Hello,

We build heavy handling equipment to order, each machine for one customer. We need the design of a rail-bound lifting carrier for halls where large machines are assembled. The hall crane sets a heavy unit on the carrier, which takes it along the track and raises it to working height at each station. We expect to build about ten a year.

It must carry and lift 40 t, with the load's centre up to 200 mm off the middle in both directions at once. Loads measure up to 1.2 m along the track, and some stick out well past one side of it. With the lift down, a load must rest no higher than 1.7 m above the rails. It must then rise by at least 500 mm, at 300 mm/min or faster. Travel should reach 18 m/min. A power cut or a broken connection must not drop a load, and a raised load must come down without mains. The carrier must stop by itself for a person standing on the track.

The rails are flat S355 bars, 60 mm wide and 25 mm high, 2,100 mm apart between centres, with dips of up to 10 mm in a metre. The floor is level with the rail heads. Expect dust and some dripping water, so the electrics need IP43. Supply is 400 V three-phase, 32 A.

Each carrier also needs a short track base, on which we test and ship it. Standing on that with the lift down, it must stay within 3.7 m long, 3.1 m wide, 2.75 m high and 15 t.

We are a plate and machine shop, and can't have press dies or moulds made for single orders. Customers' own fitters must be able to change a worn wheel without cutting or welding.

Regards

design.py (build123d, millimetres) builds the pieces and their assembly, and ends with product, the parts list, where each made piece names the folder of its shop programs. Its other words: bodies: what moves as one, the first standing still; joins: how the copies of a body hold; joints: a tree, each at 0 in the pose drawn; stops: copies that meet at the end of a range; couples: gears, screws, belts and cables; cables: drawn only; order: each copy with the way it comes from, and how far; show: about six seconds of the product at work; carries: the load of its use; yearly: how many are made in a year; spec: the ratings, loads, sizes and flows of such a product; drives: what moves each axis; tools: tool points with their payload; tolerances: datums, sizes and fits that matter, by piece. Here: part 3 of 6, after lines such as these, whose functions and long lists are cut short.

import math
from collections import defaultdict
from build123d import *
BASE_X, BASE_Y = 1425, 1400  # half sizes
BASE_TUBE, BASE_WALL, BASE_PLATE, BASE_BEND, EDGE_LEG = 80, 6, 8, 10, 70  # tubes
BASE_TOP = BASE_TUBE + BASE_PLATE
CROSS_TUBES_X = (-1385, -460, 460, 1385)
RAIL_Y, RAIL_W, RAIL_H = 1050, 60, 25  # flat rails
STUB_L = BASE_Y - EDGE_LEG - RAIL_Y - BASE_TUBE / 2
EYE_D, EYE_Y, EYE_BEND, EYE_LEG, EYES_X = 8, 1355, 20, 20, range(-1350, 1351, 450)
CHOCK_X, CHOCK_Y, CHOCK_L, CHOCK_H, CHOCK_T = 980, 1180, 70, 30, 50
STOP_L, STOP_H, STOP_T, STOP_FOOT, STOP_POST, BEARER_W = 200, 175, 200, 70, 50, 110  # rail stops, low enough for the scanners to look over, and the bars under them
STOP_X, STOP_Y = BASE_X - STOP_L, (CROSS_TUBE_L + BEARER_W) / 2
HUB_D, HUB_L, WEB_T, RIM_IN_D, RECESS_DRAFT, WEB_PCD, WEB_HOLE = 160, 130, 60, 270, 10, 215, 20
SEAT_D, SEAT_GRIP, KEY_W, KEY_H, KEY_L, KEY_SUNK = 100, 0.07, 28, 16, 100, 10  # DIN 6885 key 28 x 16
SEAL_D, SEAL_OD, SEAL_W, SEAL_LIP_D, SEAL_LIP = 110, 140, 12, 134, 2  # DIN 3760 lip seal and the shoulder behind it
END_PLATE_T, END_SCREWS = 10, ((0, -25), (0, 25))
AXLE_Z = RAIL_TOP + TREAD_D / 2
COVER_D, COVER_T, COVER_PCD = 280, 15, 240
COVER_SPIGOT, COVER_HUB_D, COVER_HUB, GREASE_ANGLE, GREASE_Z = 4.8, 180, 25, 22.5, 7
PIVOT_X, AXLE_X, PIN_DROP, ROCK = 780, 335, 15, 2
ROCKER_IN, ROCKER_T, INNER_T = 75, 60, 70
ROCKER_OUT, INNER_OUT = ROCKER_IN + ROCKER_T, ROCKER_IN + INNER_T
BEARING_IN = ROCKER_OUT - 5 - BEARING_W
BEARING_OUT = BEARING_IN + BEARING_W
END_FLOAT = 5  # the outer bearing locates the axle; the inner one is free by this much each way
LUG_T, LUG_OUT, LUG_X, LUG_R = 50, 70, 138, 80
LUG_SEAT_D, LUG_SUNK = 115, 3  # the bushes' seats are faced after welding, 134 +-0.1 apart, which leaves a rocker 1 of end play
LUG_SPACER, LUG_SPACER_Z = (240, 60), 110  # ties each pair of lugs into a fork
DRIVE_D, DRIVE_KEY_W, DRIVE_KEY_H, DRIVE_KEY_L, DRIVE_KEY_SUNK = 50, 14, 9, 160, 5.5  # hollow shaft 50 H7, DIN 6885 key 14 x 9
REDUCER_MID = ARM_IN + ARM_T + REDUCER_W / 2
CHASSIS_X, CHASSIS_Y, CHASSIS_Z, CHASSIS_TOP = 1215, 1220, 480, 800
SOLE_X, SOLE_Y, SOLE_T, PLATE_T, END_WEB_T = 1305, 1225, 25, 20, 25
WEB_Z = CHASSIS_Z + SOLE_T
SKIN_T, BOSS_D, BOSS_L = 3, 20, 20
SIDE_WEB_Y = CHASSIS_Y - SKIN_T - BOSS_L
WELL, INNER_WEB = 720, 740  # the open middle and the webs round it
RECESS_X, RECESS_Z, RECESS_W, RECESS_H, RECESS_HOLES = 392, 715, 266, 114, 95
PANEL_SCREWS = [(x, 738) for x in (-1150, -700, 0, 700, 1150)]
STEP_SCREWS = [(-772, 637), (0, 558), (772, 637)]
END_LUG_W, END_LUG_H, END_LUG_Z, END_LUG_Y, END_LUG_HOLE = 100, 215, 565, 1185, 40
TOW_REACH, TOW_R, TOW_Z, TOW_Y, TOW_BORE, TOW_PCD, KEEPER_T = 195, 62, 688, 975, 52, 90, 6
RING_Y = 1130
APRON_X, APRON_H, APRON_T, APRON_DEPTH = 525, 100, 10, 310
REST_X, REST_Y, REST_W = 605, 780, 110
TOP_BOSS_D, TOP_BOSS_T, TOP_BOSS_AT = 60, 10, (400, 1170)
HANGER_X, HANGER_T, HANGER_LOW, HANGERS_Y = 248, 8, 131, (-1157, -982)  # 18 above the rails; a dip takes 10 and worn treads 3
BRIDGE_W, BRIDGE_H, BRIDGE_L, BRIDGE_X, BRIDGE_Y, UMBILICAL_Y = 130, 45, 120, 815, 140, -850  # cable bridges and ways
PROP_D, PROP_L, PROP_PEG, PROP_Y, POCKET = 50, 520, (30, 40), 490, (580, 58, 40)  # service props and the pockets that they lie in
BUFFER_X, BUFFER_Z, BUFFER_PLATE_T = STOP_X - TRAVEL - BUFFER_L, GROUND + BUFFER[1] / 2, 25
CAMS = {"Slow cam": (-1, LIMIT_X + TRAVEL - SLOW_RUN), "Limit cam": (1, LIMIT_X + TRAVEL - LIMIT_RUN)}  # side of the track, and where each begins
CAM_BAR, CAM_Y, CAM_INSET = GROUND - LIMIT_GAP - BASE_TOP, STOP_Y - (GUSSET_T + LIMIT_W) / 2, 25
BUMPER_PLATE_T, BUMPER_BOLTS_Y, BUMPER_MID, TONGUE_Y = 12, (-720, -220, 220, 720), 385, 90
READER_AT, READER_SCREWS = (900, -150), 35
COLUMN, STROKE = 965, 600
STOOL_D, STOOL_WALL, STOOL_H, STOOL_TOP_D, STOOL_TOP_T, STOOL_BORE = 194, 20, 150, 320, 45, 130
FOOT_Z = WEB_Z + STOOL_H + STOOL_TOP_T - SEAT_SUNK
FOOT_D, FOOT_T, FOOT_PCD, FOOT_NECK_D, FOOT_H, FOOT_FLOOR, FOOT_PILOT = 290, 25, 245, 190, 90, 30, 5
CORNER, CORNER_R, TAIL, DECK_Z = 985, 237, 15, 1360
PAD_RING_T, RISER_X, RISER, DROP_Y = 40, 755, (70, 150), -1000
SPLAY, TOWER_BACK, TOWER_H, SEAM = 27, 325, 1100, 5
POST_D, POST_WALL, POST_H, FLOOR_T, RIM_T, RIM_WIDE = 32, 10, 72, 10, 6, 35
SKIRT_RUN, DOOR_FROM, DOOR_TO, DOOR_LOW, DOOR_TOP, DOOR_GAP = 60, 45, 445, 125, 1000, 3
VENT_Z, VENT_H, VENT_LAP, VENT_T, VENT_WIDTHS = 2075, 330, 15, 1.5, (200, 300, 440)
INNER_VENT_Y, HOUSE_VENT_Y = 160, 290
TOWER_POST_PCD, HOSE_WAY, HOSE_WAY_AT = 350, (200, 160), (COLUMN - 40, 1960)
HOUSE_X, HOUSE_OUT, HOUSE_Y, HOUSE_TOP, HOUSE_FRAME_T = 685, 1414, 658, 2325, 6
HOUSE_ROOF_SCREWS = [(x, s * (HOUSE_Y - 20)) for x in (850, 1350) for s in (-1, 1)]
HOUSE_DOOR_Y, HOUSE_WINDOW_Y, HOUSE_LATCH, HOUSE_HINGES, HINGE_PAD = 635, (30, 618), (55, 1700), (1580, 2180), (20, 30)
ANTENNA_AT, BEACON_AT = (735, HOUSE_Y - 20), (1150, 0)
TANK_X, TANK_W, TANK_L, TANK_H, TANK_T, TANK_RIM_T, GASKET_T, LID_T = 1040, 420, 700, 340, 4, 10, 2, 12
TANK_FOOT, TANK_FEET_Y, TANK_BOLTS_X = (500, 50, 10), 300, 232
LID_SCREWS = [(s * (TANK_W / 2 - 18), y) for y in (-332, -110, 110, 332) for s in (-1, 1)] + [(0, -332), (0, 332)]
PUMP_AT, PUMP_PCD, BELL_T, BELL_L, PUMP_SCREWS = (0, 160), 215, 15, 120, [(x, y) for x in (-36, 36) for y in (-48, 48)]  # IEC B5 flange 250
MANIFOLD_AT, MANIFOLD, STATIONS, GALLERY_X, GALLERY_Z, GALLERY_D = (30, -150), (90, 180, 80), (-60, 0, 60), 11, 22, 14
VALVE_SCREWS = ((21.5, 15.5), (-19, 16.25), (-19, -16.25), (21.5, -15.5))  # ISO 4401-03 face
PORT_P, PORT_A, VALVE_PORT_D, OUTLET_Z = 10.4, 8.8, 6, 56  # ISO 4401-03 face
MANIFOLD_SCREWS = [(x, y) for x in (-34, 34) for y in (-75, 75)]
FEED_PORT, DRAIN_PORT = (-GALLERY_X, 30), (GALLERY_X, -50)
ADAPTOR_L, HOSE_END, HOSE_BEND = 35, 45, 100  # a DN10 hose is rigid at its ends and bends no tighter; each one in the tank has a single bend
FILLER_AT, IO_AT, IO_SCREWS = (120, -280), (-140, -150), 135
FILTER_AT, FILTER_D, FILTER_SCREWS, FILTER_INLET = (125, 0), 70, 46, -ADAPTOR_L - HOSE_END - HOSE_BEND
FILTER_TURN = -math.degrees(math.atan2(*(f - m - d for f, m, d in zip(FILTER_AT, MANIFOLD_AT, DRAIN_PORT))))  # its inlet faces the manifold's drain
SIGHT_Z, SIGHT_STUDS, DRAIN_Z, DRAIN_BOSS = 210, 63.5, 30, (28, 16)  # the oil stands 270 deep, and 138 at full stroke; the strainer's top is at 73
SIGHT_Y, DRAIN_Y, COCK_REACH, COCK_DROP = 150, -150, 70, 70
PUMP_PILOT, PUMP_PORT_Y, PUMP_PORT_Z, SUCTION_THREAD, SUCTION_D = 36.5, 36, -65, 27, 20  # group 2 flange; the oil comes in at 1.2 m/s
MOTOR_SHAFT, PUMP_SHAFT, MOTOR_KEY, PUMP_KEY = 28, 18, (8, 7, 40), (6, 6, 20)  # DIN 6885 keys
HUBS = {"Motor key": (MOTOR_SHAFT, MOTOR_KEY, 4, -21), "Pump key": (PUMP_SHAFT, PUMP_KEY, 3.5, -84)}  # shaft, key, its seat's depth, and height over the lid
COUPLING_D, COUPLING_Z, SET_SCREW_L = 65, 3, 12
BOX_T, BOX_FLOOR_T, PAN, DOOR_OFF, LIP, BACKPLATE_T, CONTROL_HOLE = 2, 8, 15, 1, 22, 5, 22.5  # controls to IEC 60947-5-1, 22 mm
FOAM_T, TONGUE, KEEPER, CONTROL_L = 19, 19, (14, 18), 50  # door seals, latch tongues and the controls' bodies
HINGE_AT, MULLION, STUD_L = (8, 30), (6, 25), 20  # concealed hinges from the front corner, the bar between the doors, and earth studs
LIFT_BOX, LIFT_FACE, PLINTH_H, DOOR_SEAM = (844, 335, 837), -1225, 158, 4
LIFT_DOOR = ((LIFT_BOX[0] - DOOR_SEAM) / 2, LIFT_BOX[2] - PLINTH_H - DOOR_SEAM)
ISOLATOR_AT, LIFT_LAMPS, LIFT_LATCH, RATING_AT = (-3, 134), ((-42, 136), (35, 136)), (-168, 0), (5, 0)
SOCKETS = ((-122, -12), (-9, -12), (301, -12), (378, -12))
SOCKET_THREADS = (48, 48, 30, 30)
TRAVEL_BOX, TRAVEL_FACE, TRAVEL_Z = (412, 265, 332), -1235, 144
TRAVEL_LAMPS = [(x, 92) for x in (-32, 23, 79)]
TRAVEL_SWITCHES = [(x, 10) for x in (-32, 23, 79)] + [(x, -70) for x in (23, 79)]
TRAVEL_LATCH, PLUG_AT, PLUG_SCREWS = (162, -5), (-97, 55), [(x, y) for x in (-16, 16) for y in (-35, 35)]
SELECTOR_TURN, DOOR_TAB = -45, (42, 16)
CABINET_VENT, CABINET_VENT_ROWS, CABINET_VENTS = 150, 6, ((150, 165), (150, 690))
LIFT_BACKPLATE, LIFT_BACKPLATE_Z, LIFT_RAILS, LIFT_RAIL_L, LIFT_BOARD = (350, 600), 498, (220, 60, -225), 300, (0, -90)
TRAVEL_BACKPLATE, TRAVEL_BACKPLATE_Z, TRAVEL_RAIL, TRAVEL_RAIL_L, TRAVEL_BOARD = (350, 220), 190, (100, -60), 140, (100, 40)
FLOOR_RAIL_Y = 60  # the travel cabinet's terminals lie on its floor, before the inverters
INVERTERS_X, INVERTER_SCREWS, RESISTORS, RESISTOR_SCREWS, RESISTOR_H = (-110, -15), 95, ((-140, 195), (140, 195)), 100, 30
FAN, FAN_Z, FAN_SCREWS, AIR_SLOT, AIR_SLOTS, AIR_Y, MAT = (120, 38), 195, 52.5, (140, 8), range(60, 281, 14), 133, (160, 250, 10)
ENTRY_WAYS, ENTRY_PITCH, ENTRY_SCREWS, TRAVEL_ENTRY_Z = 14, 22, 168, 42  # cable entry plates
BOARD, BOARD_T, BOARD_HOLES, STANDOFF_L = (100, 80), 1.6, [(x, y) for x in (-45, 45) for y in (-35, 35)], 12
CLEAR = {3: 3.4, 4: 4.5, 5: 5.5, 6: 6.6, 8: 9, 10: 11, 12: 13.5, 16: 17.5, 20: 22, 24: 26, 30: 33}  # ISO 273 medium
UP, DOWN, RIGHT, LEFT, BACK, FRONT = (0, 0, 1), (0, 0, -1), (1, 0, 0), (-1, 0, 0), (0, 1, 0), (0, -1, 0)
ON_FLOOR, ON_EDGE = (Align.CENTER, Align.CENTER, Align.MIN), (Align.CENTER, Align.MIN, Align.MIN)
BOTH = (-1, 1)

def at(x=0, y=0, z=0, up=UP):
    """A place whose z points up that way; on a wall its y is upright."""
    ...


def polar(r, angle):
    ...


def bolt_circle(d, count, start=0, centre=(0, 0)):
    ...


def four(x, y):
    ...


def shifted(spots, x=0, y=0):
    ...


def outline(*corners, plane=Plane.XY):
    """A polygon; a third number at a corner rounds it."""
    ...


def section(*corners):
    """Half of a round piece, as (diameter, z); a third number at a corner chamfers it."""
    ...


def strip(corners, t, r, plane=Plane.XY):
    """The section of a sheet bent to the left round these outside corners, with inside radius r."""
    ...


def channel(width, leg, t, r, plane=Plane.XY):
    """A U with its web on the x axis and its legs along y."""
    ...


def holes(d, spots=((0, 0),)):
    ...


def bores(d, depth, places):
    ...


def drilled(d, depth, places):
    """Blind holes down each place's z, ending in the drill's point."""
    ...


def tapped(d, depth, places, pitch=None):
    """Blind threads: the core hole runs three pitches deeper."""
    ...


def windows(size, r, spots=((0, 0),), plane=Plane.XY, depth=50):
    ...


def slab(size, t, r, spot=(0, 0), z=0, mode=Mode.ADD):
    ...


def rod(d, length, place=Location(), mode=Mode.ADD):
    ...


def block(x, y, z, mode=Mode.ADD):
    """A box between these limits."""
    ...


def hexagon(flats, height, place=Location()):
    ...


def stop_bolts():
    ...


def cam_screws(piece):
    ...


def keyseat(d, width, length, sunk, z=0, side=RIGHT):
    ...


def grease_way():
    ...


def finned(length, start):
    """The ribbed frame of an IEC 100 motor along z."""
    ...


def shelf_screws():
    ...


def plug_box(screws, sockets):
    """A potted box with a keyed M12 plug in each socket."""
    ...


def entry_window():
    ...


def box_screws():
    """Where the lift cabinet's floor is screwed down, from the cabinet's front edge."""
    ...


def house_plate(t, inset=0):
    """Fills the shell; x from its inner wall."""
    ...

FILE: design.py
def make_house_rim():
    width = HOUSE_OUT - HOUSE_X
    with BuildPart() as rim:
        house_plate(RIM_T)
        windows((width - 2 * RIM_WIDE - 6, 2 * (HOUSE_Y - RIM_WIDE) - 6), 20, [(width / 2, 0)])
        holes(6, shifted(HOUSE_ROOF_SCREWS, -HOUSE_X))
        holes(6, shifted([ANTENNA_AT], -HOUSE_X))
    return rim.part


def make_house_roof():
    with BuildPart() as roof:
        house_plate(SKIN_T, 1)
        holes(CLEAR[6], shifted(HOUSE_ROOF_SCREWS, -HOUSE_X))
        holes(CLEAR[6], shifted([ANTENNA_AT], -HOUSE_X))
        holes(CONTROL_HOLE, shifted([BEACON_AT], -HOUSE_X))
    return roof.part


def house_side_size():
    return 2 * HOUSE_Y, HOUSE_TOP - DECK_Z - POST_H


def on_house_side(spots):
    return shifted(spots, y=-(HOUSE_TOP + DECK_Z + POST_H) / 2)


def make_house_frame():
    near, far = HOUSE_WINDOW_Y
    with BuildPart() as frame:
        slab(house_side_size(), HOUSE_FRAME_T, 2)
        windows((far - near, house_side_size()[1] - 80), 10, [(s * (near + far) / 2, 0) for s in BOTH])
    return frame.part


def make_house_door():
    """One leaf of a pair, drawn from the seam between them; turned over, it is the other."""
    with BuildPart() as door:
        slab((HOUSE_DOOR_Y - DOOR_GAP, house_side_size()[1] - 2 * DOOR_GAP), SKIN_T, 8, ((HOUSE_DOOR_Y + DOOR_GAP) / 2, 0), -SKIN_T / 2)
        windows((VENT_WIDTHS[2], VENT_H), 4, on_house_side([(HOUSE_VENT_Y, VENT_Z)]))
        holes(CONTROL_HOLE, on_house_side([HOUSE_LATCH]))
    return door.part


def make_hinge_pad():
    """Brings a hinge's fixed wing level with the door."""
    with BuildPart() as pad:
        slab(HINGE_PAD, SKIN_T, 2)
    return pad.part


def make_edge_trim():
    """Lines the hose way through a tower's back and the house's wall."""
    gap = CORNER - TOWER_BACK - HOUSE_Y
    with BuildPart() as trim:
        slab([side + 20 for side in HOSE_WAY], gap + 2 * SKIN_T + 4, 40, z=-SKIN_T - 2)
        slab([side + 30 for side in HOSE_WAY], gap + 2 * SKIN_T, 45, z=-SKIN_T, mode=Mode.SUBTRACT)
        slab(HOSE_WAY, gap + 2 * SKIN_T, 30, z=-SKIN_T)
        windows([side - 6 for side in HOSE_WAY], 27)
    return trim.part


def make_antenna():
    with BuildPart() as antenna:
        revolve(section((0, -10), (6, -10), (6, 0), (20, 0), (20, 22), (9, 28), (9, 45), (15, 48), (15, 70, 3), (0, 70)), Axis.Z)
    return antenna.part


def make_beacon():
    with BuildPart() as beacon:
        revolve(section((0, -20), (22, -20), (22, 0), (76, 0), (76, 30), (70, 32), (70, 110, 14), (0, 110)), Axis.Z)
    return beacon.part


# ---- Power units

def make_tank_body():
    with BuildPart() as tank:
        extrude(channel(TANK_W, TANK_H, TANK_T, 6, Plane.XZ), amount=TANK_L / 2, both=True)
        bores(CLEAR[12], TANK_T, [at(TANK_W / 2, SIGHT_Y, SIGHT_Z + s * SIGHT_STUDS, RIGHT) for s in BOTH])
        bores(16, TANK_T, [at(TANK_W / 2, DRAIN_Y, DRAIN_Z, RIGHT)])
    return tank.part


def make_drain_boss():
    with BuildPart() as boss:
        rod(*DRAIN_BOSS)
        holes(16)
    return boss.part


def make_drain_cock():
    """Drawn shut. Its spout ends under the overhang of the house, where a can is held."""
    with BuildPart() as cock:
        rod(16, 9, Pos(0, 0, -9))
        hexagon(22, 12)
        rod(20, COCK_REACH + 10)
        rod(30, 30, Pos(0, 0, 18))
        rod(10, 24, at(0, 0, 33, BACK))
        block((-8, 60), (24, 28), (26, 40))
        rod(16, COCK_DROP, at(0, 0, COCK_REACH, FRONT))
        rod(10, 34, Pos(0, 0, -9), Mode.SUBTRACT)
        rod(10, COCK_REACH - 35, Pos(0, 0, 41), Mode.SUBTRACT)
        rod(9, COCK_DROP, at(0, 0, COCK_REACH, FRONT), Mode.SUBTRACT)
    return cock.part


def make_sight_gauge():
    """Its two hollow studs join the glass to the tank."""
    with BuildPart() as gauge:
        slab((34, 2 * SIGHT_STUDS + 34), 20, 16)
        for s in BOTH:
            rod(12, 18, Pos(0, s * SIGHT_STUDS, -18))
            rod(5, 30, Pos(0, s * SIGHT_STUDS, -18), Mode.SUBTRACT)
        block((-5, 5), (-SIGHT_STUDS, SIGHT_STUDS), (6, 16), Mode.SUBTRACT)
    return gauge.part


def make_tank_end():
    x = TANK_W / 2 - TANK_T
    with BuildPart() as end:
        extrude(outline((-x, TANK_T, 6), (x, TANK_T, 6), (x, TANK_H), (-x, TANK_H)), amount=TANK_T)
    return end.part


def make_tank_foot():
    with BuildPart() as foot:
        slab(TANK_FOOT[:2], TANK_FOOT[2], 5)
        holes(CLEAR[10], [(s * TANK_BOLTS_X, 0) for s in BOTH])
    return foot.part


def tank_ring(t, hole):
    with BuildPart() as ring:
        slab((TANK_W, TANK_L), t, 4)
        windows((TANK_W - 64, TANK_L - 64), 10)
        holes(hole, LID_SCREWS)
    return ring.part


def make_tank_rim():
    return tank_ring(TANK_RIM_T, 8)


def make_tank_gasket():
    return tank_ring(GASKET_T, CLEAR[8])

def make_tank_lid():
    with BuildPart() as lid:
        slab((TANK_W, TANK_L), LID_T, 4, z=-LID_T)
        holes(CLEAR[8], LID_SCREWS + shifted(MANIFOLD_SCREWS, *MANIFOLD_AT))
        holes(182, [PUMP_AT])
        holes(12, bolt_circle(PUMP_PCD, 4, 45, PUMP_AT))
        holes(27, shifted([FEED_PORT, DRAIN_PORT], *MANIFOLD_AT))
        holes(24, [FILLER_AT])
        holes(FILTER_D + 2, [FILTER_AT])
        holes(8, bolt_circle(2 * FILTER_SCREWS, 2, 90 + FILTER_TURN, FILTER_AT))
        holes(5, shifted([(0, s * IO_SCREWS) for s in BOTH], *IO_AT))
    return lid.part


def manifold_mouths():
    """The plugged ends of the galleries, the ports into the tank, and the outlets."""
    return ([at(-s * GALLERY_X, s * MANIFOLD[1] / 2, GALLERY_Z, (0, s, 0)) for s in BOTH], [at(x, y, 0, DOWN) for x, y in (FEED_PORT, DRAIN_PORT)],
            [at(MANIFOLD[0] / 2, y, OUTLET_Z, RIGHT) for y in STATIONS[::2]])


def manifold_ways():
    """Diameter, depth and mouths of the oil ways. From each valve face P and T lean apart to their galleries."""
    (width, length, height), (galleries, ports, outlets) = MANIFOLD, manifold_mouths()
    drop = height - GALLERY_Z
    lean = math.degrees(math.atan((GALLERY_X - 1) / drop))
    return [(GALLERY_D, length - 30, galleries), (10, GALLERY_Z, ports), (8, width / 2 - PORT_A + 1, outlets),
            (VALVE_PORT_D, drop, [Pos(0, y + s * PORT_P, height) * Rot(0, s * lean, 0) for y in STATIONS for s in BOTH]),
            (VALVE_PORT_D, height - OUTLET_Z, [at(PORT_A, y, height) for y in STATIONS[::2]])]


def manifold_threads():
    """Size, depth, mouths and fine pitch of the threads."""
    return [(16, 12, sum(manifold_mouths(), []), 1.5), (5, 10, [at(x, y + v, MANIFOLD[2]) for y in STATIONS for x, v in VALVE_SCREWS], None),
            (8, 18, [at(x, y, 0, DOWN) for x, y in MANIFOLD_SCREWS], None)]


def make_manifold():
    """Pressure and tank galleries under three valve faces; the outer two feed a column each."""
    with BuildPart() as manifold:
        Box(*MANIFOLD, align=ON_FLOOR)
        for d, depth, mouths in manifold_ways():
            drilled(d, depth + 2, [mouth * Pos(0, 0, 2) for mouth in mouths])
        for threads in manifold_threads():
            tapped(*threads)
    return manifold.part


def valve_body():
    block((-34, 34), (-23, 23), (0, 42))
    holes(CLEAR[5], VALVE_SCREWS)
    for spot in ((0, -PORT_P), (0, PORT_P), (PORT_A, 0)):
        rod(VALVE_PORT_D, 22, Pos(*spot), Mode.SUBTRACT)
    block((-12, 14), (-13, 13), (18, 26), Mode.SUBTRACT)


def make_proportional_valve():
    with BuildPart() as valve:
        rod(44, 200, at(-100, 0, 23, RIGHT))
        block((-34, 34), (-23, 23), (0, 60), Mode.SUBTRACT)
        valve_body()
        block((-90, -40), (-20, 20), (30, 80))
        rod(16, 95, Pos(-65, 0, 0) * Pos(0, 0, 10))
    return valve.part


def make_relief_valve():
    with BuildPart() as valve:
        valve_body()
        hexagon(27, 25, at(-34, 0, 22, LEFT))
        rod(16, 60, at(-34, 0, 22, LEFT))
    return valve.part


def make_port_plug():
    with BuildPart() as plug:
        revolve(section((0, -9), (16, -9), (16, 0), (22, 0), (22, 4, 1), (0, 4)), Axis.Z)
    return plug.part


def make_hose_adaptor():
    with BuildPart() as adaptor:
        revolve(section((0, -9), (16, -9), (16, 0), (18, 0), (18, ADAPTOR_L), (0, ADAPTOR_L)), Axis.Z)
        hexagon(22, 12)
        holes(10)
    return adaptor.part


def make_return_filter():
    """Hangs in the lid; the element comes out under the screwed cap, and the tail pipe ends below the lowest oil."""
    inlet = [at(0, -FILTER_D / 2, FILTER_INLET, FRONT)]
    with BuildPart() as can:
        revolve(section((18, -300), (24, -300), (24, -210), (FILTER_D, -200), (FILTER_D, 32, 3), (0, 32), (0, 20), (44, 20), (44, -195), (18, -200)), Axis.Z)
        slab((FILTER_D + 6, 2 * FILTER_SCREWS + 20), 10, 20)
        hexagon(27, 12, Pos(0, 0, 32))
        holes(CLEAR[8], [(0, s * FILTER_SCREWS) for s in BOTH])
        bores(16, 11, inlet)
        bores(10, 20, inlet)
    return can.part


def make_filler_cap():
    with BuildPart() as cap:
        revolve(section((12, -12), (24, -12), (24, 0), (34, 0), (34, 20), (60, 20), (60, 55, 6), (0, 55), (0, 40), (50, 40), (50, 26), (12, 26)), Axis.Z)
        holes(4, [at(z=33, up=RIGHT)])
    return cap.part


def make_bell_housing():
    """A key reaches the lower hub's set screw through the window."""
    with BuildPart() as bell:
        revolve(section((180, BELL_T), (180, BELL_T - 5), (160, BELL_T - 5), (130, 18 - BELL_L), (PUMP_PILOT, 18 - BELL_L), (PUMP_PILOT, -BELL_L), (150, -BELL_L), (180, -10), (180, 0), (250, 0), (250, BELL_T)), Axis.Z)
        holes(CLEAR[12], bolt_circle(PUMP_PCD, 4, 45))
        bores(8, 16, [at(x, y, -BELL_L, DOWN) for x, y in PUMP_SCREWS])
        rod(30, BELL_L, at(z=HUBS["Pump key"][3], up=RIGHT), Mode.SUBTRACT)
    return bell.part


def make_pump_motor():
    with BuildPart() as motor:
        revolve(section((28.1, -4), (179.9, -4), (179.9, 0), (250, 0), (250, 15), (150, 15), (150, 40), (160, 40), (160, 260), (176, 260), (176, 340, 20), (0, 340), (0, 330), (150, 330), (150, 270), (28.1, 270), (28.1, 240),
                        (100, 240), (100, 60), (28.1, 60)), Axis.Z)
        finned(215, 45)
        rod(100, 180, Pos(0, 0, 60), Mode.SUBTRACT)
        rod(28.1, 280, Pos(0, 0, -5), Mode.SUBTRACT)
        block((-150, -70), (-55, 55), (120, 230))
        rod(24, 20, Pos(-125, 0, 100))
        holes(CLEAR[12], bolt_circle(PUMP_PCD, 4, 45))
    return motor.part


def hub_keyseat(hub, origin):
    """The seat of a coupling hub's key, in a shaft whose origin stands this high over the lid."""
    shaft, (width, _, length), sunk, z = HUBS[hub]
    keyseat(shaft, width, length, sunk, z - origin, BACK)


def make_pump_rotor():
    """Shaft, cage and cooling fan."""
    with BuildPart() as rotor:
        revolve(section((0, -60), (MOTOR_SHAFT, -60, 1), (MOTOR_SHAFT, 61), (99, 61), (99, 239), (MOTOR_SHAFT, 239), (MOTOR_SHAFT, 280), (140, 300), (140, 320), (0, 320)), Axis.Z)
        hub_keyseat("Motor key", BELL_T)
    return rotor.part


def make_pump_shaft():
    """The driving gear on its shaft."""
    with BuildPart() as shaft:
        revolve(section((0, -100), (PUMP_SHAFT, -100), (PUMP_SHAFT, -80), (36, -80), (36, -50), (PUMP_SHAFT, -50), (PUMP_SHAFT, 50, 1), (0, 50)), Axis.Z)
        hub_keyseat("Pump key", -BELL_L)
    return shaft.part


def make_pump_coupling():
    """Each hub has a keyway and a set screw."""
    with BuildPart() as coupling:
        revolve(section((MOTOR_SHAFT, 0), (COUPLING_D, 0), (COUPLING_D, -42), (55, -44), (55, -56), (COUPLING_D, -58), (COUPLING_D, -100), (PUMP_SHAFT, -100), (PUMP_SHAFT, -65),
                        (0, -65), (0, -48), (MOTOR_SHAFT, -48)), Axis.Z)
        for (shaft, (width, height, _), sunk, z), span in zip(HUBS.values(), ((0, -48), (-65, -100))):
            block((-width / 2, width / 2), (0, shaft / 2 + height - sunk + 0.3), span, Mode.SUBTRACT)
            rod(8, COUPLING_D, at(z=z - COUPLING_Z, up=RIGHT), Mode.SUBTRACT)
    return coupling.part


def make_gear_pump():
    with BuildPart() as pump:
        slab((92, 116), 15, 8, z=-15)
        slab((84, 72), 95, 20, z=-110)
        rod(PUMP_PILOT - 0.1, 5)
        rod(18.1, 110, Pos(0, 0, -101), Mode.SUBTRACT)
        rod(36.2, 30.2, Pos(0, 0, -80.1), Mode.SUBTRACT)
        holes(CLEAR[8], PUMP_SCREWS)
        for s, thread, bore in ((-1, 16, 10), (1, SUCTION_THREAD, SUCTION_D)):
            port = [at(0, s * PUMP_PORT_Y, PUMP_PORT_Z, (0, s, 0))]
            bores(thread, 14, port)
            bores(bore, PUMP_PORT_Y, port)
    return pump.part


def make_suction_strainer():
    """A swivel elbow, a down pipe, and the strainer lying just above the tank's floor."""
    out, drop, pipe = 50, 130, SUCTION_D + 6
    with BuildPart() as strainer:
        rod(SUCTION_THREAD, out + 28, Pos(0, 0, -12))
        rod(pipe, drop + 16, at(0, 0, out, FRONT))
        rod(56, 130, at(-20, -drop, out, RIGHT))
        rod(SUCTION_D, out + 22, Pos(0, 0, -12), Mode.SUBTRACT)
        rod(SUCTION_D - 1, drop, at(0, 0, out, FRONT), Mode.SUBTRACT)
        rod(52, 130, at(-16, -drop, out, RIGHT), Mode.SUBTRACT)
    return strainer.part


def io_socket(k):
    return 13 * BOTH[k // 8], 30 * (k % 8) - 105


def make_io_box():
    return plug_box(IO_SCREWS, [io_socket(k) for k in range(16)])


# ---- Cabinets: drawn from the middle of the front frame's lower edge, with y into the cabinet

def backplate_screws(size):
    return four(size[0] / 2 - 12, size[1] / 2 - 12)


def entry_screws():
    return [(s * ENTRY_SCREWS, 0) for s in BOTH]


def resistor_screws():
    return [(x, z + s * RESISTOR_SCREWS) for x, z in RESISTORS for s in BOTH]


def fan_screws():
    return shifted(four(FAN_SCREWS, FAN_SCREWS), y=FAN_Z)


def cabinet_shell(width, depth, height):
    with BuildPart() as shell:
        extrude(strip([(width / 2, BOX_T), (width / 2, depth), (-width / 2, depth), (-width / 2, BOX_T)], BOX_T, BOX_T), amount=height)
    return shell.part


def make_lift_cabinet():
    with BuildPart() as shell:
        add(cabinet_shell(*LIFT_BOX))
        windows((CABINET_VENT, CABINET_VENT), 4, CABINET_VENTS, Plane.YZ.offset(LIFT_BOX[0] / 2), 10)
    return shell.part


def make_travel_cabinet():
    back = at(0, TRAVEL_BOX[1], 0, BACK)
    with BuildPart() as shell:
        add(cabinet_shell(*TRAVEL_BOX))
        windows(entry_window(), 4, [(0, TRAVEL_ENTRY_Z)], Plane(back), 10)
        bores(CLEAR[5], BOX_T, [back * Pos(*spot) for spot in shifted(entry_screws(), y=TRAVEL_ENTRY_Z) + resistor_screws() + fan_screws()])
        bores(FAN[0] - 4, BOX_T, [back * Pos(0, FAN_Z)])
        windows(AIR_SLOT, 3, [(AIR_Y, z) for z in AIR_SLOTS], Plane.YZ, TRAVEL_BOX[0])
    return shell.part


def cabinet_plate(size, t):
    x, depth = size[0] / 2 - BOX_T, size[1] - BOX_T
    extrude(outline((-x, BOX_T), (x, BOX_T), (x, depth, BOX_T), (-x, depth, BOX_T)), amount=t)


def make_lift_cabinet_floor():
    entry = DROP_Y - LIFT_FACE - PAN - DOOR_OFF
    with BuildPart() as floor:
        cabinet_plate(LIFT_BOX, BOX_FLOOR_T)
        windows(entry_window(), 4, [(0, entry)])
        holes(5, shifted(entry_screws(), y=entry))
        holes(8, box_screws())
    return floor.part


def shelf_middle():
    return (sum(HANGERS_Y) - HANGER_T) / 2


def make_travel_cabinet_floor():
    with BuildPart() as floor:
        cabinet_plate(TRAVEL_BOX, BOX_FLOOR_T)
        holes(8, shifted(shelf_screws(), y=shelf_middle() - TRAVEL_FACE - PAN - DOOR_OFF))
        holes(5, rail_screws(LIFT_RAIL_L, (0, FLOOR_RAIL_Y)))
    return floor.part


def cabinet_roof(size):
    with BuildPart() as roof:
        cabinet_plate(size, BOX_T)
    return roof.part


def make_lift_cabinet_roof():
    return cabinet_roof(LIFT_BOX)


def make_travel_cabinet_roof():
    return cabinet_roof(TRAVEL_BOX)


def lift_door_middle(side):
    return side * (LIFT_DOOR[0] + DOOR_SEAM) / 2, LIFT_BOX[2] - LIFT_DOOR[1] / 2


def keeper(middle, latch, side):
    """The tab that a latch's tongue bears on; side is the way to the door's free edge."""
    x, y = middle[0] + latch[0], middle[1] + latch[1]
    block((x + side * KEEPER[0], x + side * (TONGUE + 10)), (y - KEEPER[1] / 2, y + KEEPER[1] / 2), (0, BOX_T))


def make_lift_cabinet_frame():
    with BuildPart() as frame:
        Box(LIFT_BOX[0], LIFT_BOX[2], BOX_T, align=ON_EDGE)
        windows([side - 2 * LIP for side in LIFT_DOOR], 8, [lift_door_middle(s) for s in BOTH])
        windows((LIFT_BOX[0] - 30, PLINTH_H - 40), 8, [(0, PLINTH_H / 2)])
        for s in BOTH:
            keeper(lift_door_middle(s), (s * LIFT_LATCH[0], LIFT_LATCH[1]), -s)
    return frame.part


def make_mullion():
    """Stiffens the frame between the two doors against their seals and latches."""
    with BuildPart() as bar:
        Box(*MULLION, LIFT_DOOR[1], align=ON_EDGE)
    return bar.part


def make_travel_cabinet_frame():
    with BuildPart() as frame:
        Box(TRAVEL_BOX[0], TRAVEL_BOX[2], BOX_T, align=ON_EDGE)
        windows([side - 2 * LIP for side in TRAVEL_BOX[::2]], 8, [(0, TRAVEL_BOX[2] / 2)])
        keeper((0, TRAVEL_BOX[2] / 2), TRAVEL_LATCH, 1)
    return frame.part


def pan(width, height, depth=PAN):
    """A panel with its face on z = 0 and four edges folded back."""
    relief = 2 * BOX_T + 1
    for across, along, plane in ((width, height, Plane.XZ), (height, width, Plane.YZ)):
        corners = [(across / 2, -depth), (across / 2, 0), (-across / 2, 0), (-across / 2, -depth)]
        extrude(strip(corners, BOX_T, BOX_T, plane), amount=along / 2 - relief, both=True)


def make_isolator_door():
    with BuildPart() as door:
        pan(*LIFT_DOOR)
        holes(CONTROL_HOLE, [ISOLATOR_AT])
    return door.part


def make_lamp_door():
    with BuildPart() as door:
        pan(*LIFT_DOOR)
        holes(CONTROL_HOLE, [*LIFT_LAMPS, LIFT_LATCH])
    return door.part


def make_travel_door():
    with BuildPart() as door:
        pan(*TRAVEL_BOX[::2])
        holes(CONTROL_HOLE, [*TRAVEL_LAMPS, *TRAVEL_SWITCHES, TRAVEL_LATCH])
        windows((34, 52), 3, [PLUG_AT])
        holes(CLEAR[4], shifted(PLUG_SCREWS, *PLUG_AT))
    return door.part


def make_door_tab():
    with BuildPart() as tab:
        slab(DOOR_TAB, SKIN_T, 2)
    return tab.part


def make_socket_panel():
    with BuildPart() as panel:
        pan(LIFT_BOX[0], PLINTH_H, PAN + DOOR_OFF)
        for spot, thread in zip(SOCKETS, SOCKET_THREADS):
            holes(thread + 0.5, [spot])
    return panel.part


def door_seal(size):
    with BuildPart() as seal:
        slab([side - 12 for side in size], FOAM_T, 8, z=-FOAM_T)
        windows([side - 2 * LIP for side in size], 6)
    return seal.part


def make_lift_door_seal():
    return door_seal(LIFT_DOOR)


def make_travel_door_seal():
    return door_seal(TRAVEL_BOX[::2])


def rail_screws(length, spot):
    return shifted([(s * (length / 2 - 12), 0) for s in BOTH], *spot)


def lift_rails():
    return [(0, y) for y in LIFT_RAILS]


def inverter_screws():
    return [(x, s * INVERTER_SCREWS) for x in INVERTERS_X for s in BOTH]


def backplate(size, screws, board):
    with BuildPart() as plate:
        slab(size, BACKPLATE_T, 5, z=-BACKPLATE_T)
        holes(CLEAR[6], backplate_screws(size))
        holes(5, screws)
        holes(4.2, shifted(BOARD_HOLES, *board))
    return plate.part


def make_lift_backplate():
    return backplate(LIFT_BACKPLATE, [p for spot in lift_rails() for p in rail_screws(LIFT_RAIL_L, spot)], LIFT_BOARD)


def make_travel_backplate():
    return backplate(TRAVEL_BACKPLATE, rail_screws(TRAVEL_RAIL_L, TRAVEL_RAIL) + inverter_screws(), TRAVEL_BOARD)


def make_driver_board():
    """Four protected low-side switches, for holding valves or brakes."""
    with BuildPart() as board:
        slab(BOARD, BOARD_T, 3)
        holes(3.2, BOARD_HOLES)
    return board.part


def make_rating_plate():
    with BuildPart() as plate:
        slab((220, 118), 1, 8)
    return plate.part


def make_legend_plate():
    with BuildPart() as plate:
        slab((44, 14), 1, 1.5)
    return plate.part


def make_din_rail(length):
    """EN 60715 top-hat rail 35 x 7.5."""
    half = [(13.5, 0), (13.5, 6.5), (17.5, 6.5), (17.5, 7.5), (12.5, 7.5), (12.5, 1)]
    with BuildPart() as rail:
        extrude(outline(*half, *[(-y, z) for y, z in reversed(half)], plane=Plane.YZ), amount=length / 2, both=True)
        holes(CLEAR[5], rail_screws(length, (0, 0)))
    return rail.part


def make_rail_device(width, height, depth, poles):
    """Switchgear with a stepped front, terminal screws on both shoulders and spring catches behind the rail's lips."""
    y, shoulder = height / 2, depth - 18
    half = [(17.5, 7.5), (17.5, 6.4), (17, 6.4), (17.8, 3), (y, 3), (y, shoulder), (y - 18, shoulder), (y - 18, depth)]
    with BuildPart() as device:
        extrude(outline(*half, *[(-u, z) for u, z in reversed(half)], plane=Plane.YZ), amount=width / 2, both=True)
        bores(4, 4, [Pos((k + 0.5) * width / poles - width / 2, s * (y - 9), shoulder) for k in range(poles) for s in BOTH])
    return device.part


def make_inverter():
    with BuildPart() as inverter:
        slab((84, 2 * INVERTER_SCREWS + 16), 4, 4)
        block((-42, 42), (-85, 85), (0, 150))
        for x in range(-36, 36, 13):
            block((x, x + 7), (-85, 85), (8, 45), Mode.SUBTRACT)
        block((-28, 28), (10, 70), (150, 156))
        holes(CLEAR[5], [(0, s * INVERTER_SCREWS) for s in BOTH])
    return inverter.part


def make_brake_resistor():
    with BuildPart() as resistor:
        slab((2 * RESISTOR_SCREWS + 16, 60), 4, 3)
        block((-88, 88), (-30, 30), (0, RESISTOR_H))
        for y in range(-22, 22, 10):
            block((-88, 88), (y, y + 4), (RESISTOR_H - 5, RESISTOR_H), Mode.SUBTRACT)
        holes(CLEAR[5], [(s * RESISTOR_SCREWS, 0) for s in BOTH])
    return resistor.part


def entry_way(k):
    return (k - (ENTRY_WAYS - 1) / 2) * ENTRY_PITCH


def make_cabinet_fan():
    """Frame, hub and blades, with the guard's rings on the outer face; its filter is left out."""
    with BuildPart() as fan:
        slab((FAN[0], FAN[0]), FAN[1], 6)
        holes(FAN[0] - 4)
        rod(46, FAN[1] - 4, Pos(0, 0, 4))
        for angle in range(0, 360, 60):
            with Locations(Rot(0, 0, angle) * Pos(38, 0, 18) * Rot(50, 0, 0)):
                Box(36, 28, 1.5)
            with Locations(Rot(0, 0, angle) * Pos(40, 0, FAN[1] - 1)):
                Box(38, 3, 2)
        for d in (62, 80, 98):
            revolve(section((d, FAN[1] - 2), (d + 3, FAN[1] - 2), (d + 3, FAN[1]), (d, FAN[1])), Axis.Z)
        holes(CLEAR[5], four(FAN_SCREWS, FAN_SCREWS))
    return fan.part


def make_filter_mat():
    with BuildPart() as mat:
        slab(MAT[:2], MAT[2], 5)
    return mat.part


def make_entry_plate():
    """The membranes that shut its ways and grip the cables are left out."""
    with BuildPart() as plate:
        slab((2 * ENTRY_SCREWS + 18, 44), 6, 6)
        slab((2 * ENTRY_SCREWS - 16, 36), 14, 6)
        holes(17, [(entry_way(k), 0) for k in range(ENTRY_WAYS)])
        holes(CLEAR[5], entry_screws())
    return plate.part


def make_hinge_pin_half():
    """Weld-on hinge: its wings lie on the wall at x = 5 or -5, this one toward +y."""
    with BuildPart() as half:
        revolve(section((0, -30), (9.6, -30, 3), (9.6, 0), (6, 0), (6, 14), (0, 14)), Axis.Z)
        block((-5, 5), (1, 18), (-27, 0))
    return half.part


def make_hinge_eye_half():
    with BuildPart() as half:
        revolve(section((6.1, 0), (9.6, 0), (9.6, 30, 3), (0, 30), (0, 16), (6.1, 16)), Axis.Z)
        block((-5, 5), (-12, -3.5), (0, 27))
    return half.part


def make_hinge_post():
    """The fixed half of a concealed hinge, welded to the side wall at -x."""
    with BuildPart() as post:
        block((BOX_T - HINGE_AT[0], 6), (-6, 6), (-48, -18))
        rod(7, 36, Pos(0, 0, -36))
    return post.part


def make_hinge_arm():
    """The swan neck that reaches round the frame's lip and the seal to the door."""
    door, inner, outer, bend = BOX_T - PAN - DOOR_OFF - HINGE_AT[1], 50, 55, 46
    with BuildPart() as arm:
        with BuildSketch():
            Circle(outer)
            Circle(inner, mode=Mode.SUBTRACT)
            add(outline((0, 0), (0, door), (2 * outer, door), polar(2 * outer, bend)), mode=Mode.INTERSECT)
            add(Rot(0, 0, bend) * outline((0, 0), (0, -5), (outer - 1, -5), (outer - 1, 0)))
            add(outline((25, door), (60, door), (60, door + 3), (25, door + 3)))
            Circle(5.5)
            Circle(3.55, mode=Mode.SUBTRACT)
        extrude(amount=18, both=True)
    return arm.part


def make_earth_stud():
    """Weld stud M6 with its washers and nuts."""
    with BuildPart() as stud:
        rod(14, 3)
        hexagon(10, 10, Pos(0, 0, 3))
        rod(6, STUD_L)
    return stud.part


def make_earth_screw():
    """Screw M6 with its toothed washer and lug."""
    with BuildPart() as screw:
        add(make_earth_stud())
        rod(6, 12, Pos(0, 0, -12))
    return screw.part


def panel_stem(length=CONTROL_L, d=22):
    rod(d, length, Pos(0, 0, -length))


def make_latch(length, width):
    with BuildPart() as latch:
        with BuildSketch():
            SlotOverall(length, width, rotation=90)
        extrude(amount=6)
        with BuildSketch():
            with Locations((0, length / 10)):
                SlotOverall(length * 0.6, width / 2, rotation=90)
        extrude(amount=10)
        rod(width / 2, 9, Pos(0, -length / 3))
        panel_stem(12)
    return latch.part


def make_latch_cam(reach, tongue, thread=22):
    """The latch's nut, spindle and tongue; the tongue points along x and bears that far behind the door."""
    with BuildPart() as cam:
        rod(28, 13, Pos(0, 0, -13))
        rod(12, reach + 6, Pos(0, 0, -reach - 6))
        block((0, tongue), (-9, 9), (-reach - 4, -reach))
        if thread:
            bores(thread, 11, [Location()])
    return cam.part


def make_signal_lamp():
    with BuildPart() as lamp:
        revolve(section((0, 0), (29, 0), (29, 5), (26, 5), (26, 14, 5), (0, 14)), Axis.Z)
        panel_stem()
    return lamp.part


def make_selector_switch(grip):
    with BuildPart() as switch:
        revolve(section((0, 0), (29, 0), (29, 10, 2), (0, 10)), Axis.Z)
        slab((8, grip), 16, 3, z=10)
        panel_stem()
    return switch.part


def make_stop_button():
    with BuildPart() as button:
        revolve(section((0, 0), (30, 0), (30, 14), (22, 14), (22, 20), (40, 22), (40, 34, 6), (0, 34)), Axis.Z)
        panel_stem()
    return button.part


def make_isolator_switch():
    with BuildPart() as switch:
        slab((64, 72), 70, 3, z=-70)
        bores(22, 19, [Location()])
    return switch.part


def make_isolator_plate():
    with BuildPart() as plate:
        slab((92, 96), 10, 6)
        panel_stem(20)
    return plate.part


def make_isolator_handle():
    with BuildPart() as handle:
        rod(50, 12)
        extrude(outline((-7, -85, 5), (7, -85, 5), (11, 0), (6, 40, 4), (-6, 40, 4), (-11, 0), plane=Plane.XY.offset(12)), amount=22)
    return handle.part


def make_capped_socket(thread):
    """A round socket under its screwed cap, with the cap's tether."""
    cap = round(thread * 1.6)
    with BuildPart() as socket:
        revolve(section((0, -24), (thread, -24), (thread, 0), (cap - 2, 0), (cap - 2, 5), (cap - 12, 5), (cap - 12, 16), (cap, 16), (cap, 40, 4), (14, 40), (14, 45, 2), (0, 45)), Axis.Z)
        block((-1.5, 1.5), (-cap, 0), (40, 42))
    return socket.part


def make_lock_nut(thread):
    with BuildPart() as nut:
        hexagon(thread + 8, 6, Pos(0, 0, -6))
        holes(thread)
    return nut.part


def make_plug_housing():
    with BuildPart() as housing:
        slab((43, 82), 4, 4)
        slab((43, 56), 26, 4)
        slab((50, 58), 12, 6, z=26)
        block((-40, -18), (-16, 16), (10, 30))
        block((18, 32), (-22, 22), (12, 30))
        slab((30, 48), 16, 2, z=-16)
        holes(CLEAR[4], PLUG_SCREWS)
    return housing.part


# ---- Standard screws

def shank(d, length):
    return [(0, -length), (d, -length, d / 12), (d, 0)]


def make_hex_bolt(d, length):
    flats, head = {8: (13, 5.3), 10: (16, 6.4), 12: (18, 7.5), 16: (24, 10), 20: (30, 12.5), 30: (46, 18.7)}[d]
    with BuildPart() as bolt:
        hexagon(flats, head)
        revolve(section((flats * 0.95, head), (flats * 1.2, head), (flats * 1.2, head - flats * 0.07)), Axis.Z, mode=Mode.SUBTRACT)
        revolve(section(*shank(d, length), (0, 0)), Axis.Z)
    return bolt.part


def make_hex_nut(d):
    with BuildPart() as nut:
        hexagon(*{4: (7, 3.2), 5: (8, 4.7), 12: (18, 10.8)}[d])
        holes(d)
    return nut.part


def socket_screw(profile, key, top):
    with BuildPart() as screw:
        revolve(section(*profile, (0, top)), Axis.Z)
        with BuildSketch(Plane.XY.offset(top)):
            RegularPolygon(key / 2, 6, major_radius=False)
        extrude(amount=-key / 2, mode=Mode.SUBTRACT)
    return screw.part


def make_cap_screw(d, length):
    head, key = {5: (8.5, 4), 8: (13, 6), 12: (18, 10), 16: (24, 14), 20: (30, 17), 24: (36, 19)}[d]
    return socket_screw([*shank(d, length), (head, 0), (head, d, d / 10)], key, d)


def make_button_screw(d, length):
    head, key = {3: (5.7, 2), 4: (7.6, 2.5), 5: (9.5, 3), 6: (10.5, 4)}[d]
    return socket_screw([*shank(d, length), (head, 0), (head, 0.1 * d), (0.8 * head, 0.37 * d), (0.5 * head, 0.55 * d)], key, 0.55 * d)


def make_countersunk_screw(d, length):
    return socket_screw([*shank(d, length)[:2], (d, -0.62 * d), (2.24 * d, 0)], {12: 8, 16: 10}[d], 0)


def make_set_screw(d, length):
    return socket_screw(shank(d, length), d / 2, 0)


def make_dowel(d, length):
    with BuildPart() as dowel:
        revolve(section((0, 0), (d, 0, d / 10), (d, length, d / 10), (0, length)), Axis.Z)
    return dowel.part


# ---- The plan of assembly: where each copy sits, what it moves with, what joins it, and from where it goes in

PLACES, BODIES, JOINS, ORDER = defaultdict(list), defaultdict(list), [], []
TURNS = [Rot(0, 0, 0), Rot(0, 0, 180)]
QUARTERS = [Rot(0, 0, 90 * k) for k in range(4)]
OVER = Rot(0, 180, 0)


def pointing(place, way=UP):
    return tuple(round(v, 6) + 0 for v in (place * Pos(*way)).position - place.position)


def add_copies(body, piece, places, **joins):
    names = [f"{piece}-{len(PLACES[piece]) + k + 1}" for k in range(len(places))]
    PLACES[piece] += places
    BODIES[body] += names
    JOINS.extend([name, other, kind] for kind, others in joins.items() for other in others for name in names)
    return names


def put(steps, names, way, travel, **more):
    steps.append({"put": names, "from": way, "travel": travel, **more})


def fit(steps, body, piece, places, travel, way=None, **joins):
    """Copies that go in along their own z, or from the way given; each is joined to all the copies named."""
    names, ways = add_copies(body, piece, places, **joins), defaultdict(list)
    for name, place in zip(names, places):
        ways[way or pointing(place)].append(name)
    for start, some in ways.items():
        put(steps, some, start, travel)
    return names


def spring_on(steps, body, piece, places, **joins):
    """Split rings, grommets, trim and chains, which are opened to go on."""
    steps.append({"put": add_copies(body, piece, places, **joins), "in_place": "opened"})


def lead_in(steps, body, piece, places, path, **joins):
    """Copies whose way in has corners; the path runs from their place outward."""
    steps.append({"put": add_copies(body, piece, places, **joins), "path": path})
    return steps[-1]["put"]


def group(steps, name, inner, way, travel):
    steps.append({"group": name, "steps": inner})
    put(steps, ["@" + name], way, travel)


def on(place, spots, z=0):
    return [place * Pos(x, y, z) for x, y in spots]


def under(place, spots, z=0):
    return [place * at(x, y, z, DOWN) for x, y in spots]


def other_hand(place, even):
    """The place mirrored in x, for a piece that is symmetric in its own "x", "y" or "z"."""
    flip = lambda v, s=1: (-s * v.X, s * v.Y, s * v.Z)
    plane = Plane(place)
    return Plane(flip(plane.origin), x_dir=flip(plane.x_dir, -1 if even == "x" else 1), z_dir=flip(plane.z_dir, -1 if even == "z" else 1)).location


def corner_place(turn, left):
    """Takes a place at the near right corner to one of the four corners."""
    return lambda place, even="x": turn * (other_hand(place, even) if left else place)


CORNERS = [(corner_place(turn, left), left) for turn in TURNS for left in (False, True)]


def plan_base(steps):
    z = BASE_TUBE / 2
    bearers = fit(steps, "base", "Rail bearer", [at(0, s * RAIL_Y, z, RIGHT) for s in BOTH], 200, UP)
    bars = fit(steps, "base", "Stop bearer", [turn * at(0, -STOP_Y) for turn in TURNS], 200)
    runners = [bearers[0], *bars, bearers[1]]
    for k in range(3):
        fit(steps, "base", "Cross tube", [at(x, 2 * STOP_Y * (k - 1), z, BACK) for x in CROSS_TUBES_X], 200, UP, weld=runners[k:k + 2])
    for s, bearer in zip(BOTH, bearers):
        fit(steps, "base", "Stub tube", [at(x, s * (RAIL_Y + z + STUB_L / 2), z, BACK) for x in CROSS_TUBES_X], 200, UP, weld=[bearer])
    rails = []
    for turn, bearer, bar in zip(TURNS, bearers, bars):
        deck = fit(steps, "base", "Base deck", [turn * at(z=BASE_TOP)], 200, weld=[bearer, bar])
        rails += fit(steps, "base", "Rail", [turn * at(0, -RAIL_Y, BASE_TOP)], 100, weld=deck)
        fit(steps, "base", "Rail stop", [turn * at(s * STOP_X, -STOP_Y, BASE_TOP, (0, -s, 0)) for s in BOTH], 100, UP)
        fit(steps, "base", "Stop bolt", on(turn * at(0, -STOP_Y, BASE_TOP + STOP_FOOT), stop_bolts()), 270)
        edge = fit(steps, "base", "Base edge", [turn * at(0, -BASE_Y, BASE_TOP / 2)], 100, pointing(turn, FRONT), weld=deck)
        fit(steps, "base", "Lashing eye", [turn * at(x, -EYE_Y, BASE_TUBE - 2, FRONT) for x in EYES_X], 100, UP, weld=edge)
        if turn is TURNS[0]:
            fit(steps, "base", "Base tag", [at(20, -BASE_Y, BASE_TOP / 2, FRONT)], 50, weld=edge)
            fit(steps, "base", "Code strip", [at(*READER_AT, BASE_TOP)], 250, glue=deck)
        chocks = [at(CHOCK_X, -CHOCK_Y + CHOCK_T, BASE_TOP, FRONT), at(-CHOCK_X, -CHOCK_Y, BASE_TOP, BACK)]
        fit(steps, "base", "Chock", [turn * place for place in chocks], 100, UP, rests=deck)  # stowed beside the rail
    for piece, (side, start) in CAMS.items():
        fit(steps, "base", piece, [turn * at(start, side * CAM_Y, BASE_TOP) for turn in TURNS], 100)
        fit(steps, "base", "Cam screw", [turn * at(x, side * CAM_Y, BASE_TOP + CAM_BAR) for turn in TURNS for x in cam_screws(piece)], 220)
    return rails

def plan_chassis(steps):
    """The welded chassis, with the columns' feet and the rockers' bushes."""
    part = lambda piece, places, travel=400, way=UP, **joins: fit(steps, "chassis", piece, places, travel, way, **joins)
    sole = part("Chassis sole", [at(z=CHASSIS_Z)])
    for x, y in four(COLUMN, COLUMN):
        stool = part("Stool", [at(x, y, WEB_Z)], weld=sole)
        part("Stool top", [at(x, y, WEB_Z + STOOL_H)], weld=stool)
    inner, sides = [], []
    for turn in TURNS:
        inner += part("Chassis long web", [turn * at(0, -INNER_WEB, WEB_Z, FRONT)], weld=sole)
        sides += part("Chassis side web", [turn * at(0, PLATE_T - SIDE_WEB_Y, WEB_Z, FRONT)], weld=sole)
        part("Diaphragm", [turn * at(s * PIVOT_X - PLATE_T / 2, -(SIDE_WEB_Y + INNER_WEB) / 2, WEB_Z, RIGHT) for s in BOTH], weld=sole + inner[-1:] + sides[-1:])
    cross = part("Chassis cross web", [turn * at(INNER_WEB, 0, WEB_Z, RIGHT) for turn in TURNS], weld=sole + inner)
    ends = part("Chassis end web", [turn * at(CHASSIS_X - END_WEB_T, 0, WEB_Z, RIGHT) for turn in TURNS], weld=sole + sides + inner)
    top = part("Chassis top", [at(z=CHASSIS_TOP - PLATE_T)], weld=sides + inner + cross + ends)
    part("Rest", on(at(z=CHASSIS_TOP), four(REST_X, REST_Y)), weld=top)
    part("Top boss", on(at(z=CHASSIS_TOP), four(*TOP_BOSS_AT)), weld=top)
    for turn, side, end in zip(TURNS, sides, ends):
        wall = turn * at(0, -SIDE_WEB_Y, 0, FRONT)
        part("Weld boss", on(wall, PANEL_SCREWS + STEP_SCREWS), 100, None, weld=[side])
        part("Recess frame", on(wall, [(s * RECESS_X, RECESS_Z) for s in BOTH]), 100, None, weld=[side])
        part("End lug", [turn * at(CHASSIS_X, s * (END_LUG_Y + END_WEB_T / 2) + END_WEB_T / 2, END_LUG_Z, FRONT) for s in BOTH], 150, pointing(turn, RIGHT), weld=[end])
        part("Hoist ring", [turn * at(CHASSIS_X, s * RING_Y, WEB_Z + 30, RIGHT) for s in BOTH], 150, None, weld=[end])
        part("Prop pocket", [turn * at(CHASSIS_X + POCKET[1], s * PROP_Y, WEB_Z) * QUARTERS[1] for s in BOTH], weld=sole + [end])
        part("Bumper plate", [turn * at(SOLE_X - BUMPER_PLATE_T, 0, BUMPER_MID, RIGHT)], 400, DOWN, weld=sole)
        for s in BOTH:
            gusset = part("Buffer gusset", [turn * at(BUFFER_X, s * STOP_Y, BUFFER_Z, FRONT)], 400, DOWN, weld=sole)
            part("Buffer plate", [turn * at(BUFFER_X - BUFFER_PLATE_T, s * STOP_Y, BUFFER_Z, RIGHT)], 250, DOWN, weld=gusset)
    part("Tow lug", [tow_place(s) for s in BOTH], 150, LEFT, weld=ends[1:])
    lugs = []
    for k, bogie in enumerate(bogies()):
        fork = []
        spacer = fit(fork, "chassis", "Lug spacer", [bogie * at(0, 0, LUG_SPACER_Z - PIN_DROP, FRONT)], 100)
        lugs.append(fit(fork, "chassis", "Pivot lug", [bogie * at(0, s * (LUG_OUT - LUG_T), -PIN_DROP, (0, s, 0)) for s in BOTH], 100, weld=spacer + sole))
        group(steps, f"fork {k + 1}", fork, DOWN, 400)
    for turn in TURNS:
        part("Apron", [turn * at(s * PIVOT_X, -SOLE_Y, CHASSIS_Z - APRON_H) for s in BOTH], 400, DOWN, weld=sole)
    hangers = part("Cabinet hanger", [at(0, y, TRAVEL_Z, FRONT) for y in HANGERS_Y], 400, DOWN, weld=sole)
    part("Cabinet shelf", [at(0, shelf_middle(), TRAVEL_Z - HANGER_T)], 200, DOWN, weld=hangers)
    part("Cable bridge", [at(-BRIDGE_X, s * BRIDGE_Y, CHASSIS_Z - BRIDGE_H, BACK) for s in BOTH], 400, DOWN, weld=sole)
    for x, y in four(COLUMN, COLUMN):
        part("Column foot", [at(x, y, FOOT_Z)], 200)
        part("Foot screw", on(at(x, y, FOOT_Z + FOOT_T), bolt_circle(FOOT_PCD, 12)), 200)
    for bogie, pair in zip(bogies(), lugs):
        for s, lug in zip(BOTH, pair):
            part("Pivot bush", [bogie * at(0, s * (LUG_OUT - LUG_SUNK), -PIN_DROP, (0, s, 0))], 70, None, press=[lug])


def tow_place(side):
    return at(-CHASSIS_X - TOW_REACH, side * TOW_Y - END_WEB_T / 2, TOW_Z, BACK)


def bogies():
    """Near left, far left, near right, far right; each one's x points to the middle of the carrier."""
    return [at(s * PIVOT_X, side * RAIL_Y, AXLE_Z) * turn for s, turn in zip(BOTH, TURNS) for side in BOTH]


def plan_wheelset(steps, axle, body, driven):
    """On the bench, a wheel is pressed over the key up to its axle's collar; the axle's z points inboard."""
    bench = []
    bar = fit(bench, body, "Driven axle" if driven else "Idle axle", [axle], 100)
    fit(bench, body, "Wheel key", [axle * at(SEAT_D / 2 - KEY_SUNK, up=RIGHT)], 50)
    wheel = fit(bench, body, "Wheel", [axle], 250, pointing(axle, DOWN), press=bar)
    group(steps, body + " set", bench, pointing(axle), 300)
    return wheel[0], bar


def plan_bearings(steps, axle, rocker, body, bar, plates, driven):
    """Seal, bearing and cover in each side plate."""
    for end, plate, shift, face in zip((axle * OVER, axle), plates, (0, END_FLOAT), (ROCKER_OUT, INNER_OUT)):
        out, open_end, along = pointing(end), driven and end is axle, lambda z: [end * Pos(0, 0, z)]
        fit(steps, rocker, "Lip seal", along(ROCKER_IN + SEAL_LIP), 390, press=[plate])
        if end is not axle:
            fit(steps, body, "Axle spacer", along(HUB_L / 2), 100)
        seat = along(BEARING_IN + shift)
        put(steps, add_copies(rocker, "Bearing outer ring", seat) + add_copies(body, "Bearing inner ring", seat, press=bar), out, 380)
        if open_end:
            fit(steps, body, "Drive spacer", along(BEARING_OUT + shift), 340)
            cover = fit(steps, rocker, "Open cover", [along(face)[0] * TURNS[pointing(end, RIGHT) != RIGHT]], 340)
            fit(steps, rocker, "Grease nipple", [PLACES["Open cover"][-1] * grease_way()], 80)
            fit(steps, rocker, "Lip seal", [along(face + COVER_HUB)[0] * OVER], 340, out, press=cover)
            fit(steps, body, "Drive key", [axle * at(DRIVE_D / 2 - DRIVE_KEY_SUNK, 0, REDUCER_MID, RIGHT)], 150)
        else:
            fit(steps, body, "Axle end plate", along(BEARING_OUT + shift), 50)
            fit(steps, body, "Axle screw", on(end, END_SCREWS, BEARING_OUT + shift + END_PLATE_T), 60)
            fit(steps, rocker, "Axle cover", along(face), 50)
            fit(steps, rocker, "Grease nipple", along(face + COVER_T), 30)
        fit(steps, rocker, "Cover bolt", on(end, bolt_circle(COVER_PCD, 8), face + COVER_T), 350 if open_end else 60)


def gearmotor_place(side):
    """The reducer's middle, with x toward the rocker pin."""
    return at(AXLE_X - PIVOT_X, side * (RAIL_Y - REDUCER_MID), AXLE_Z, BACK)
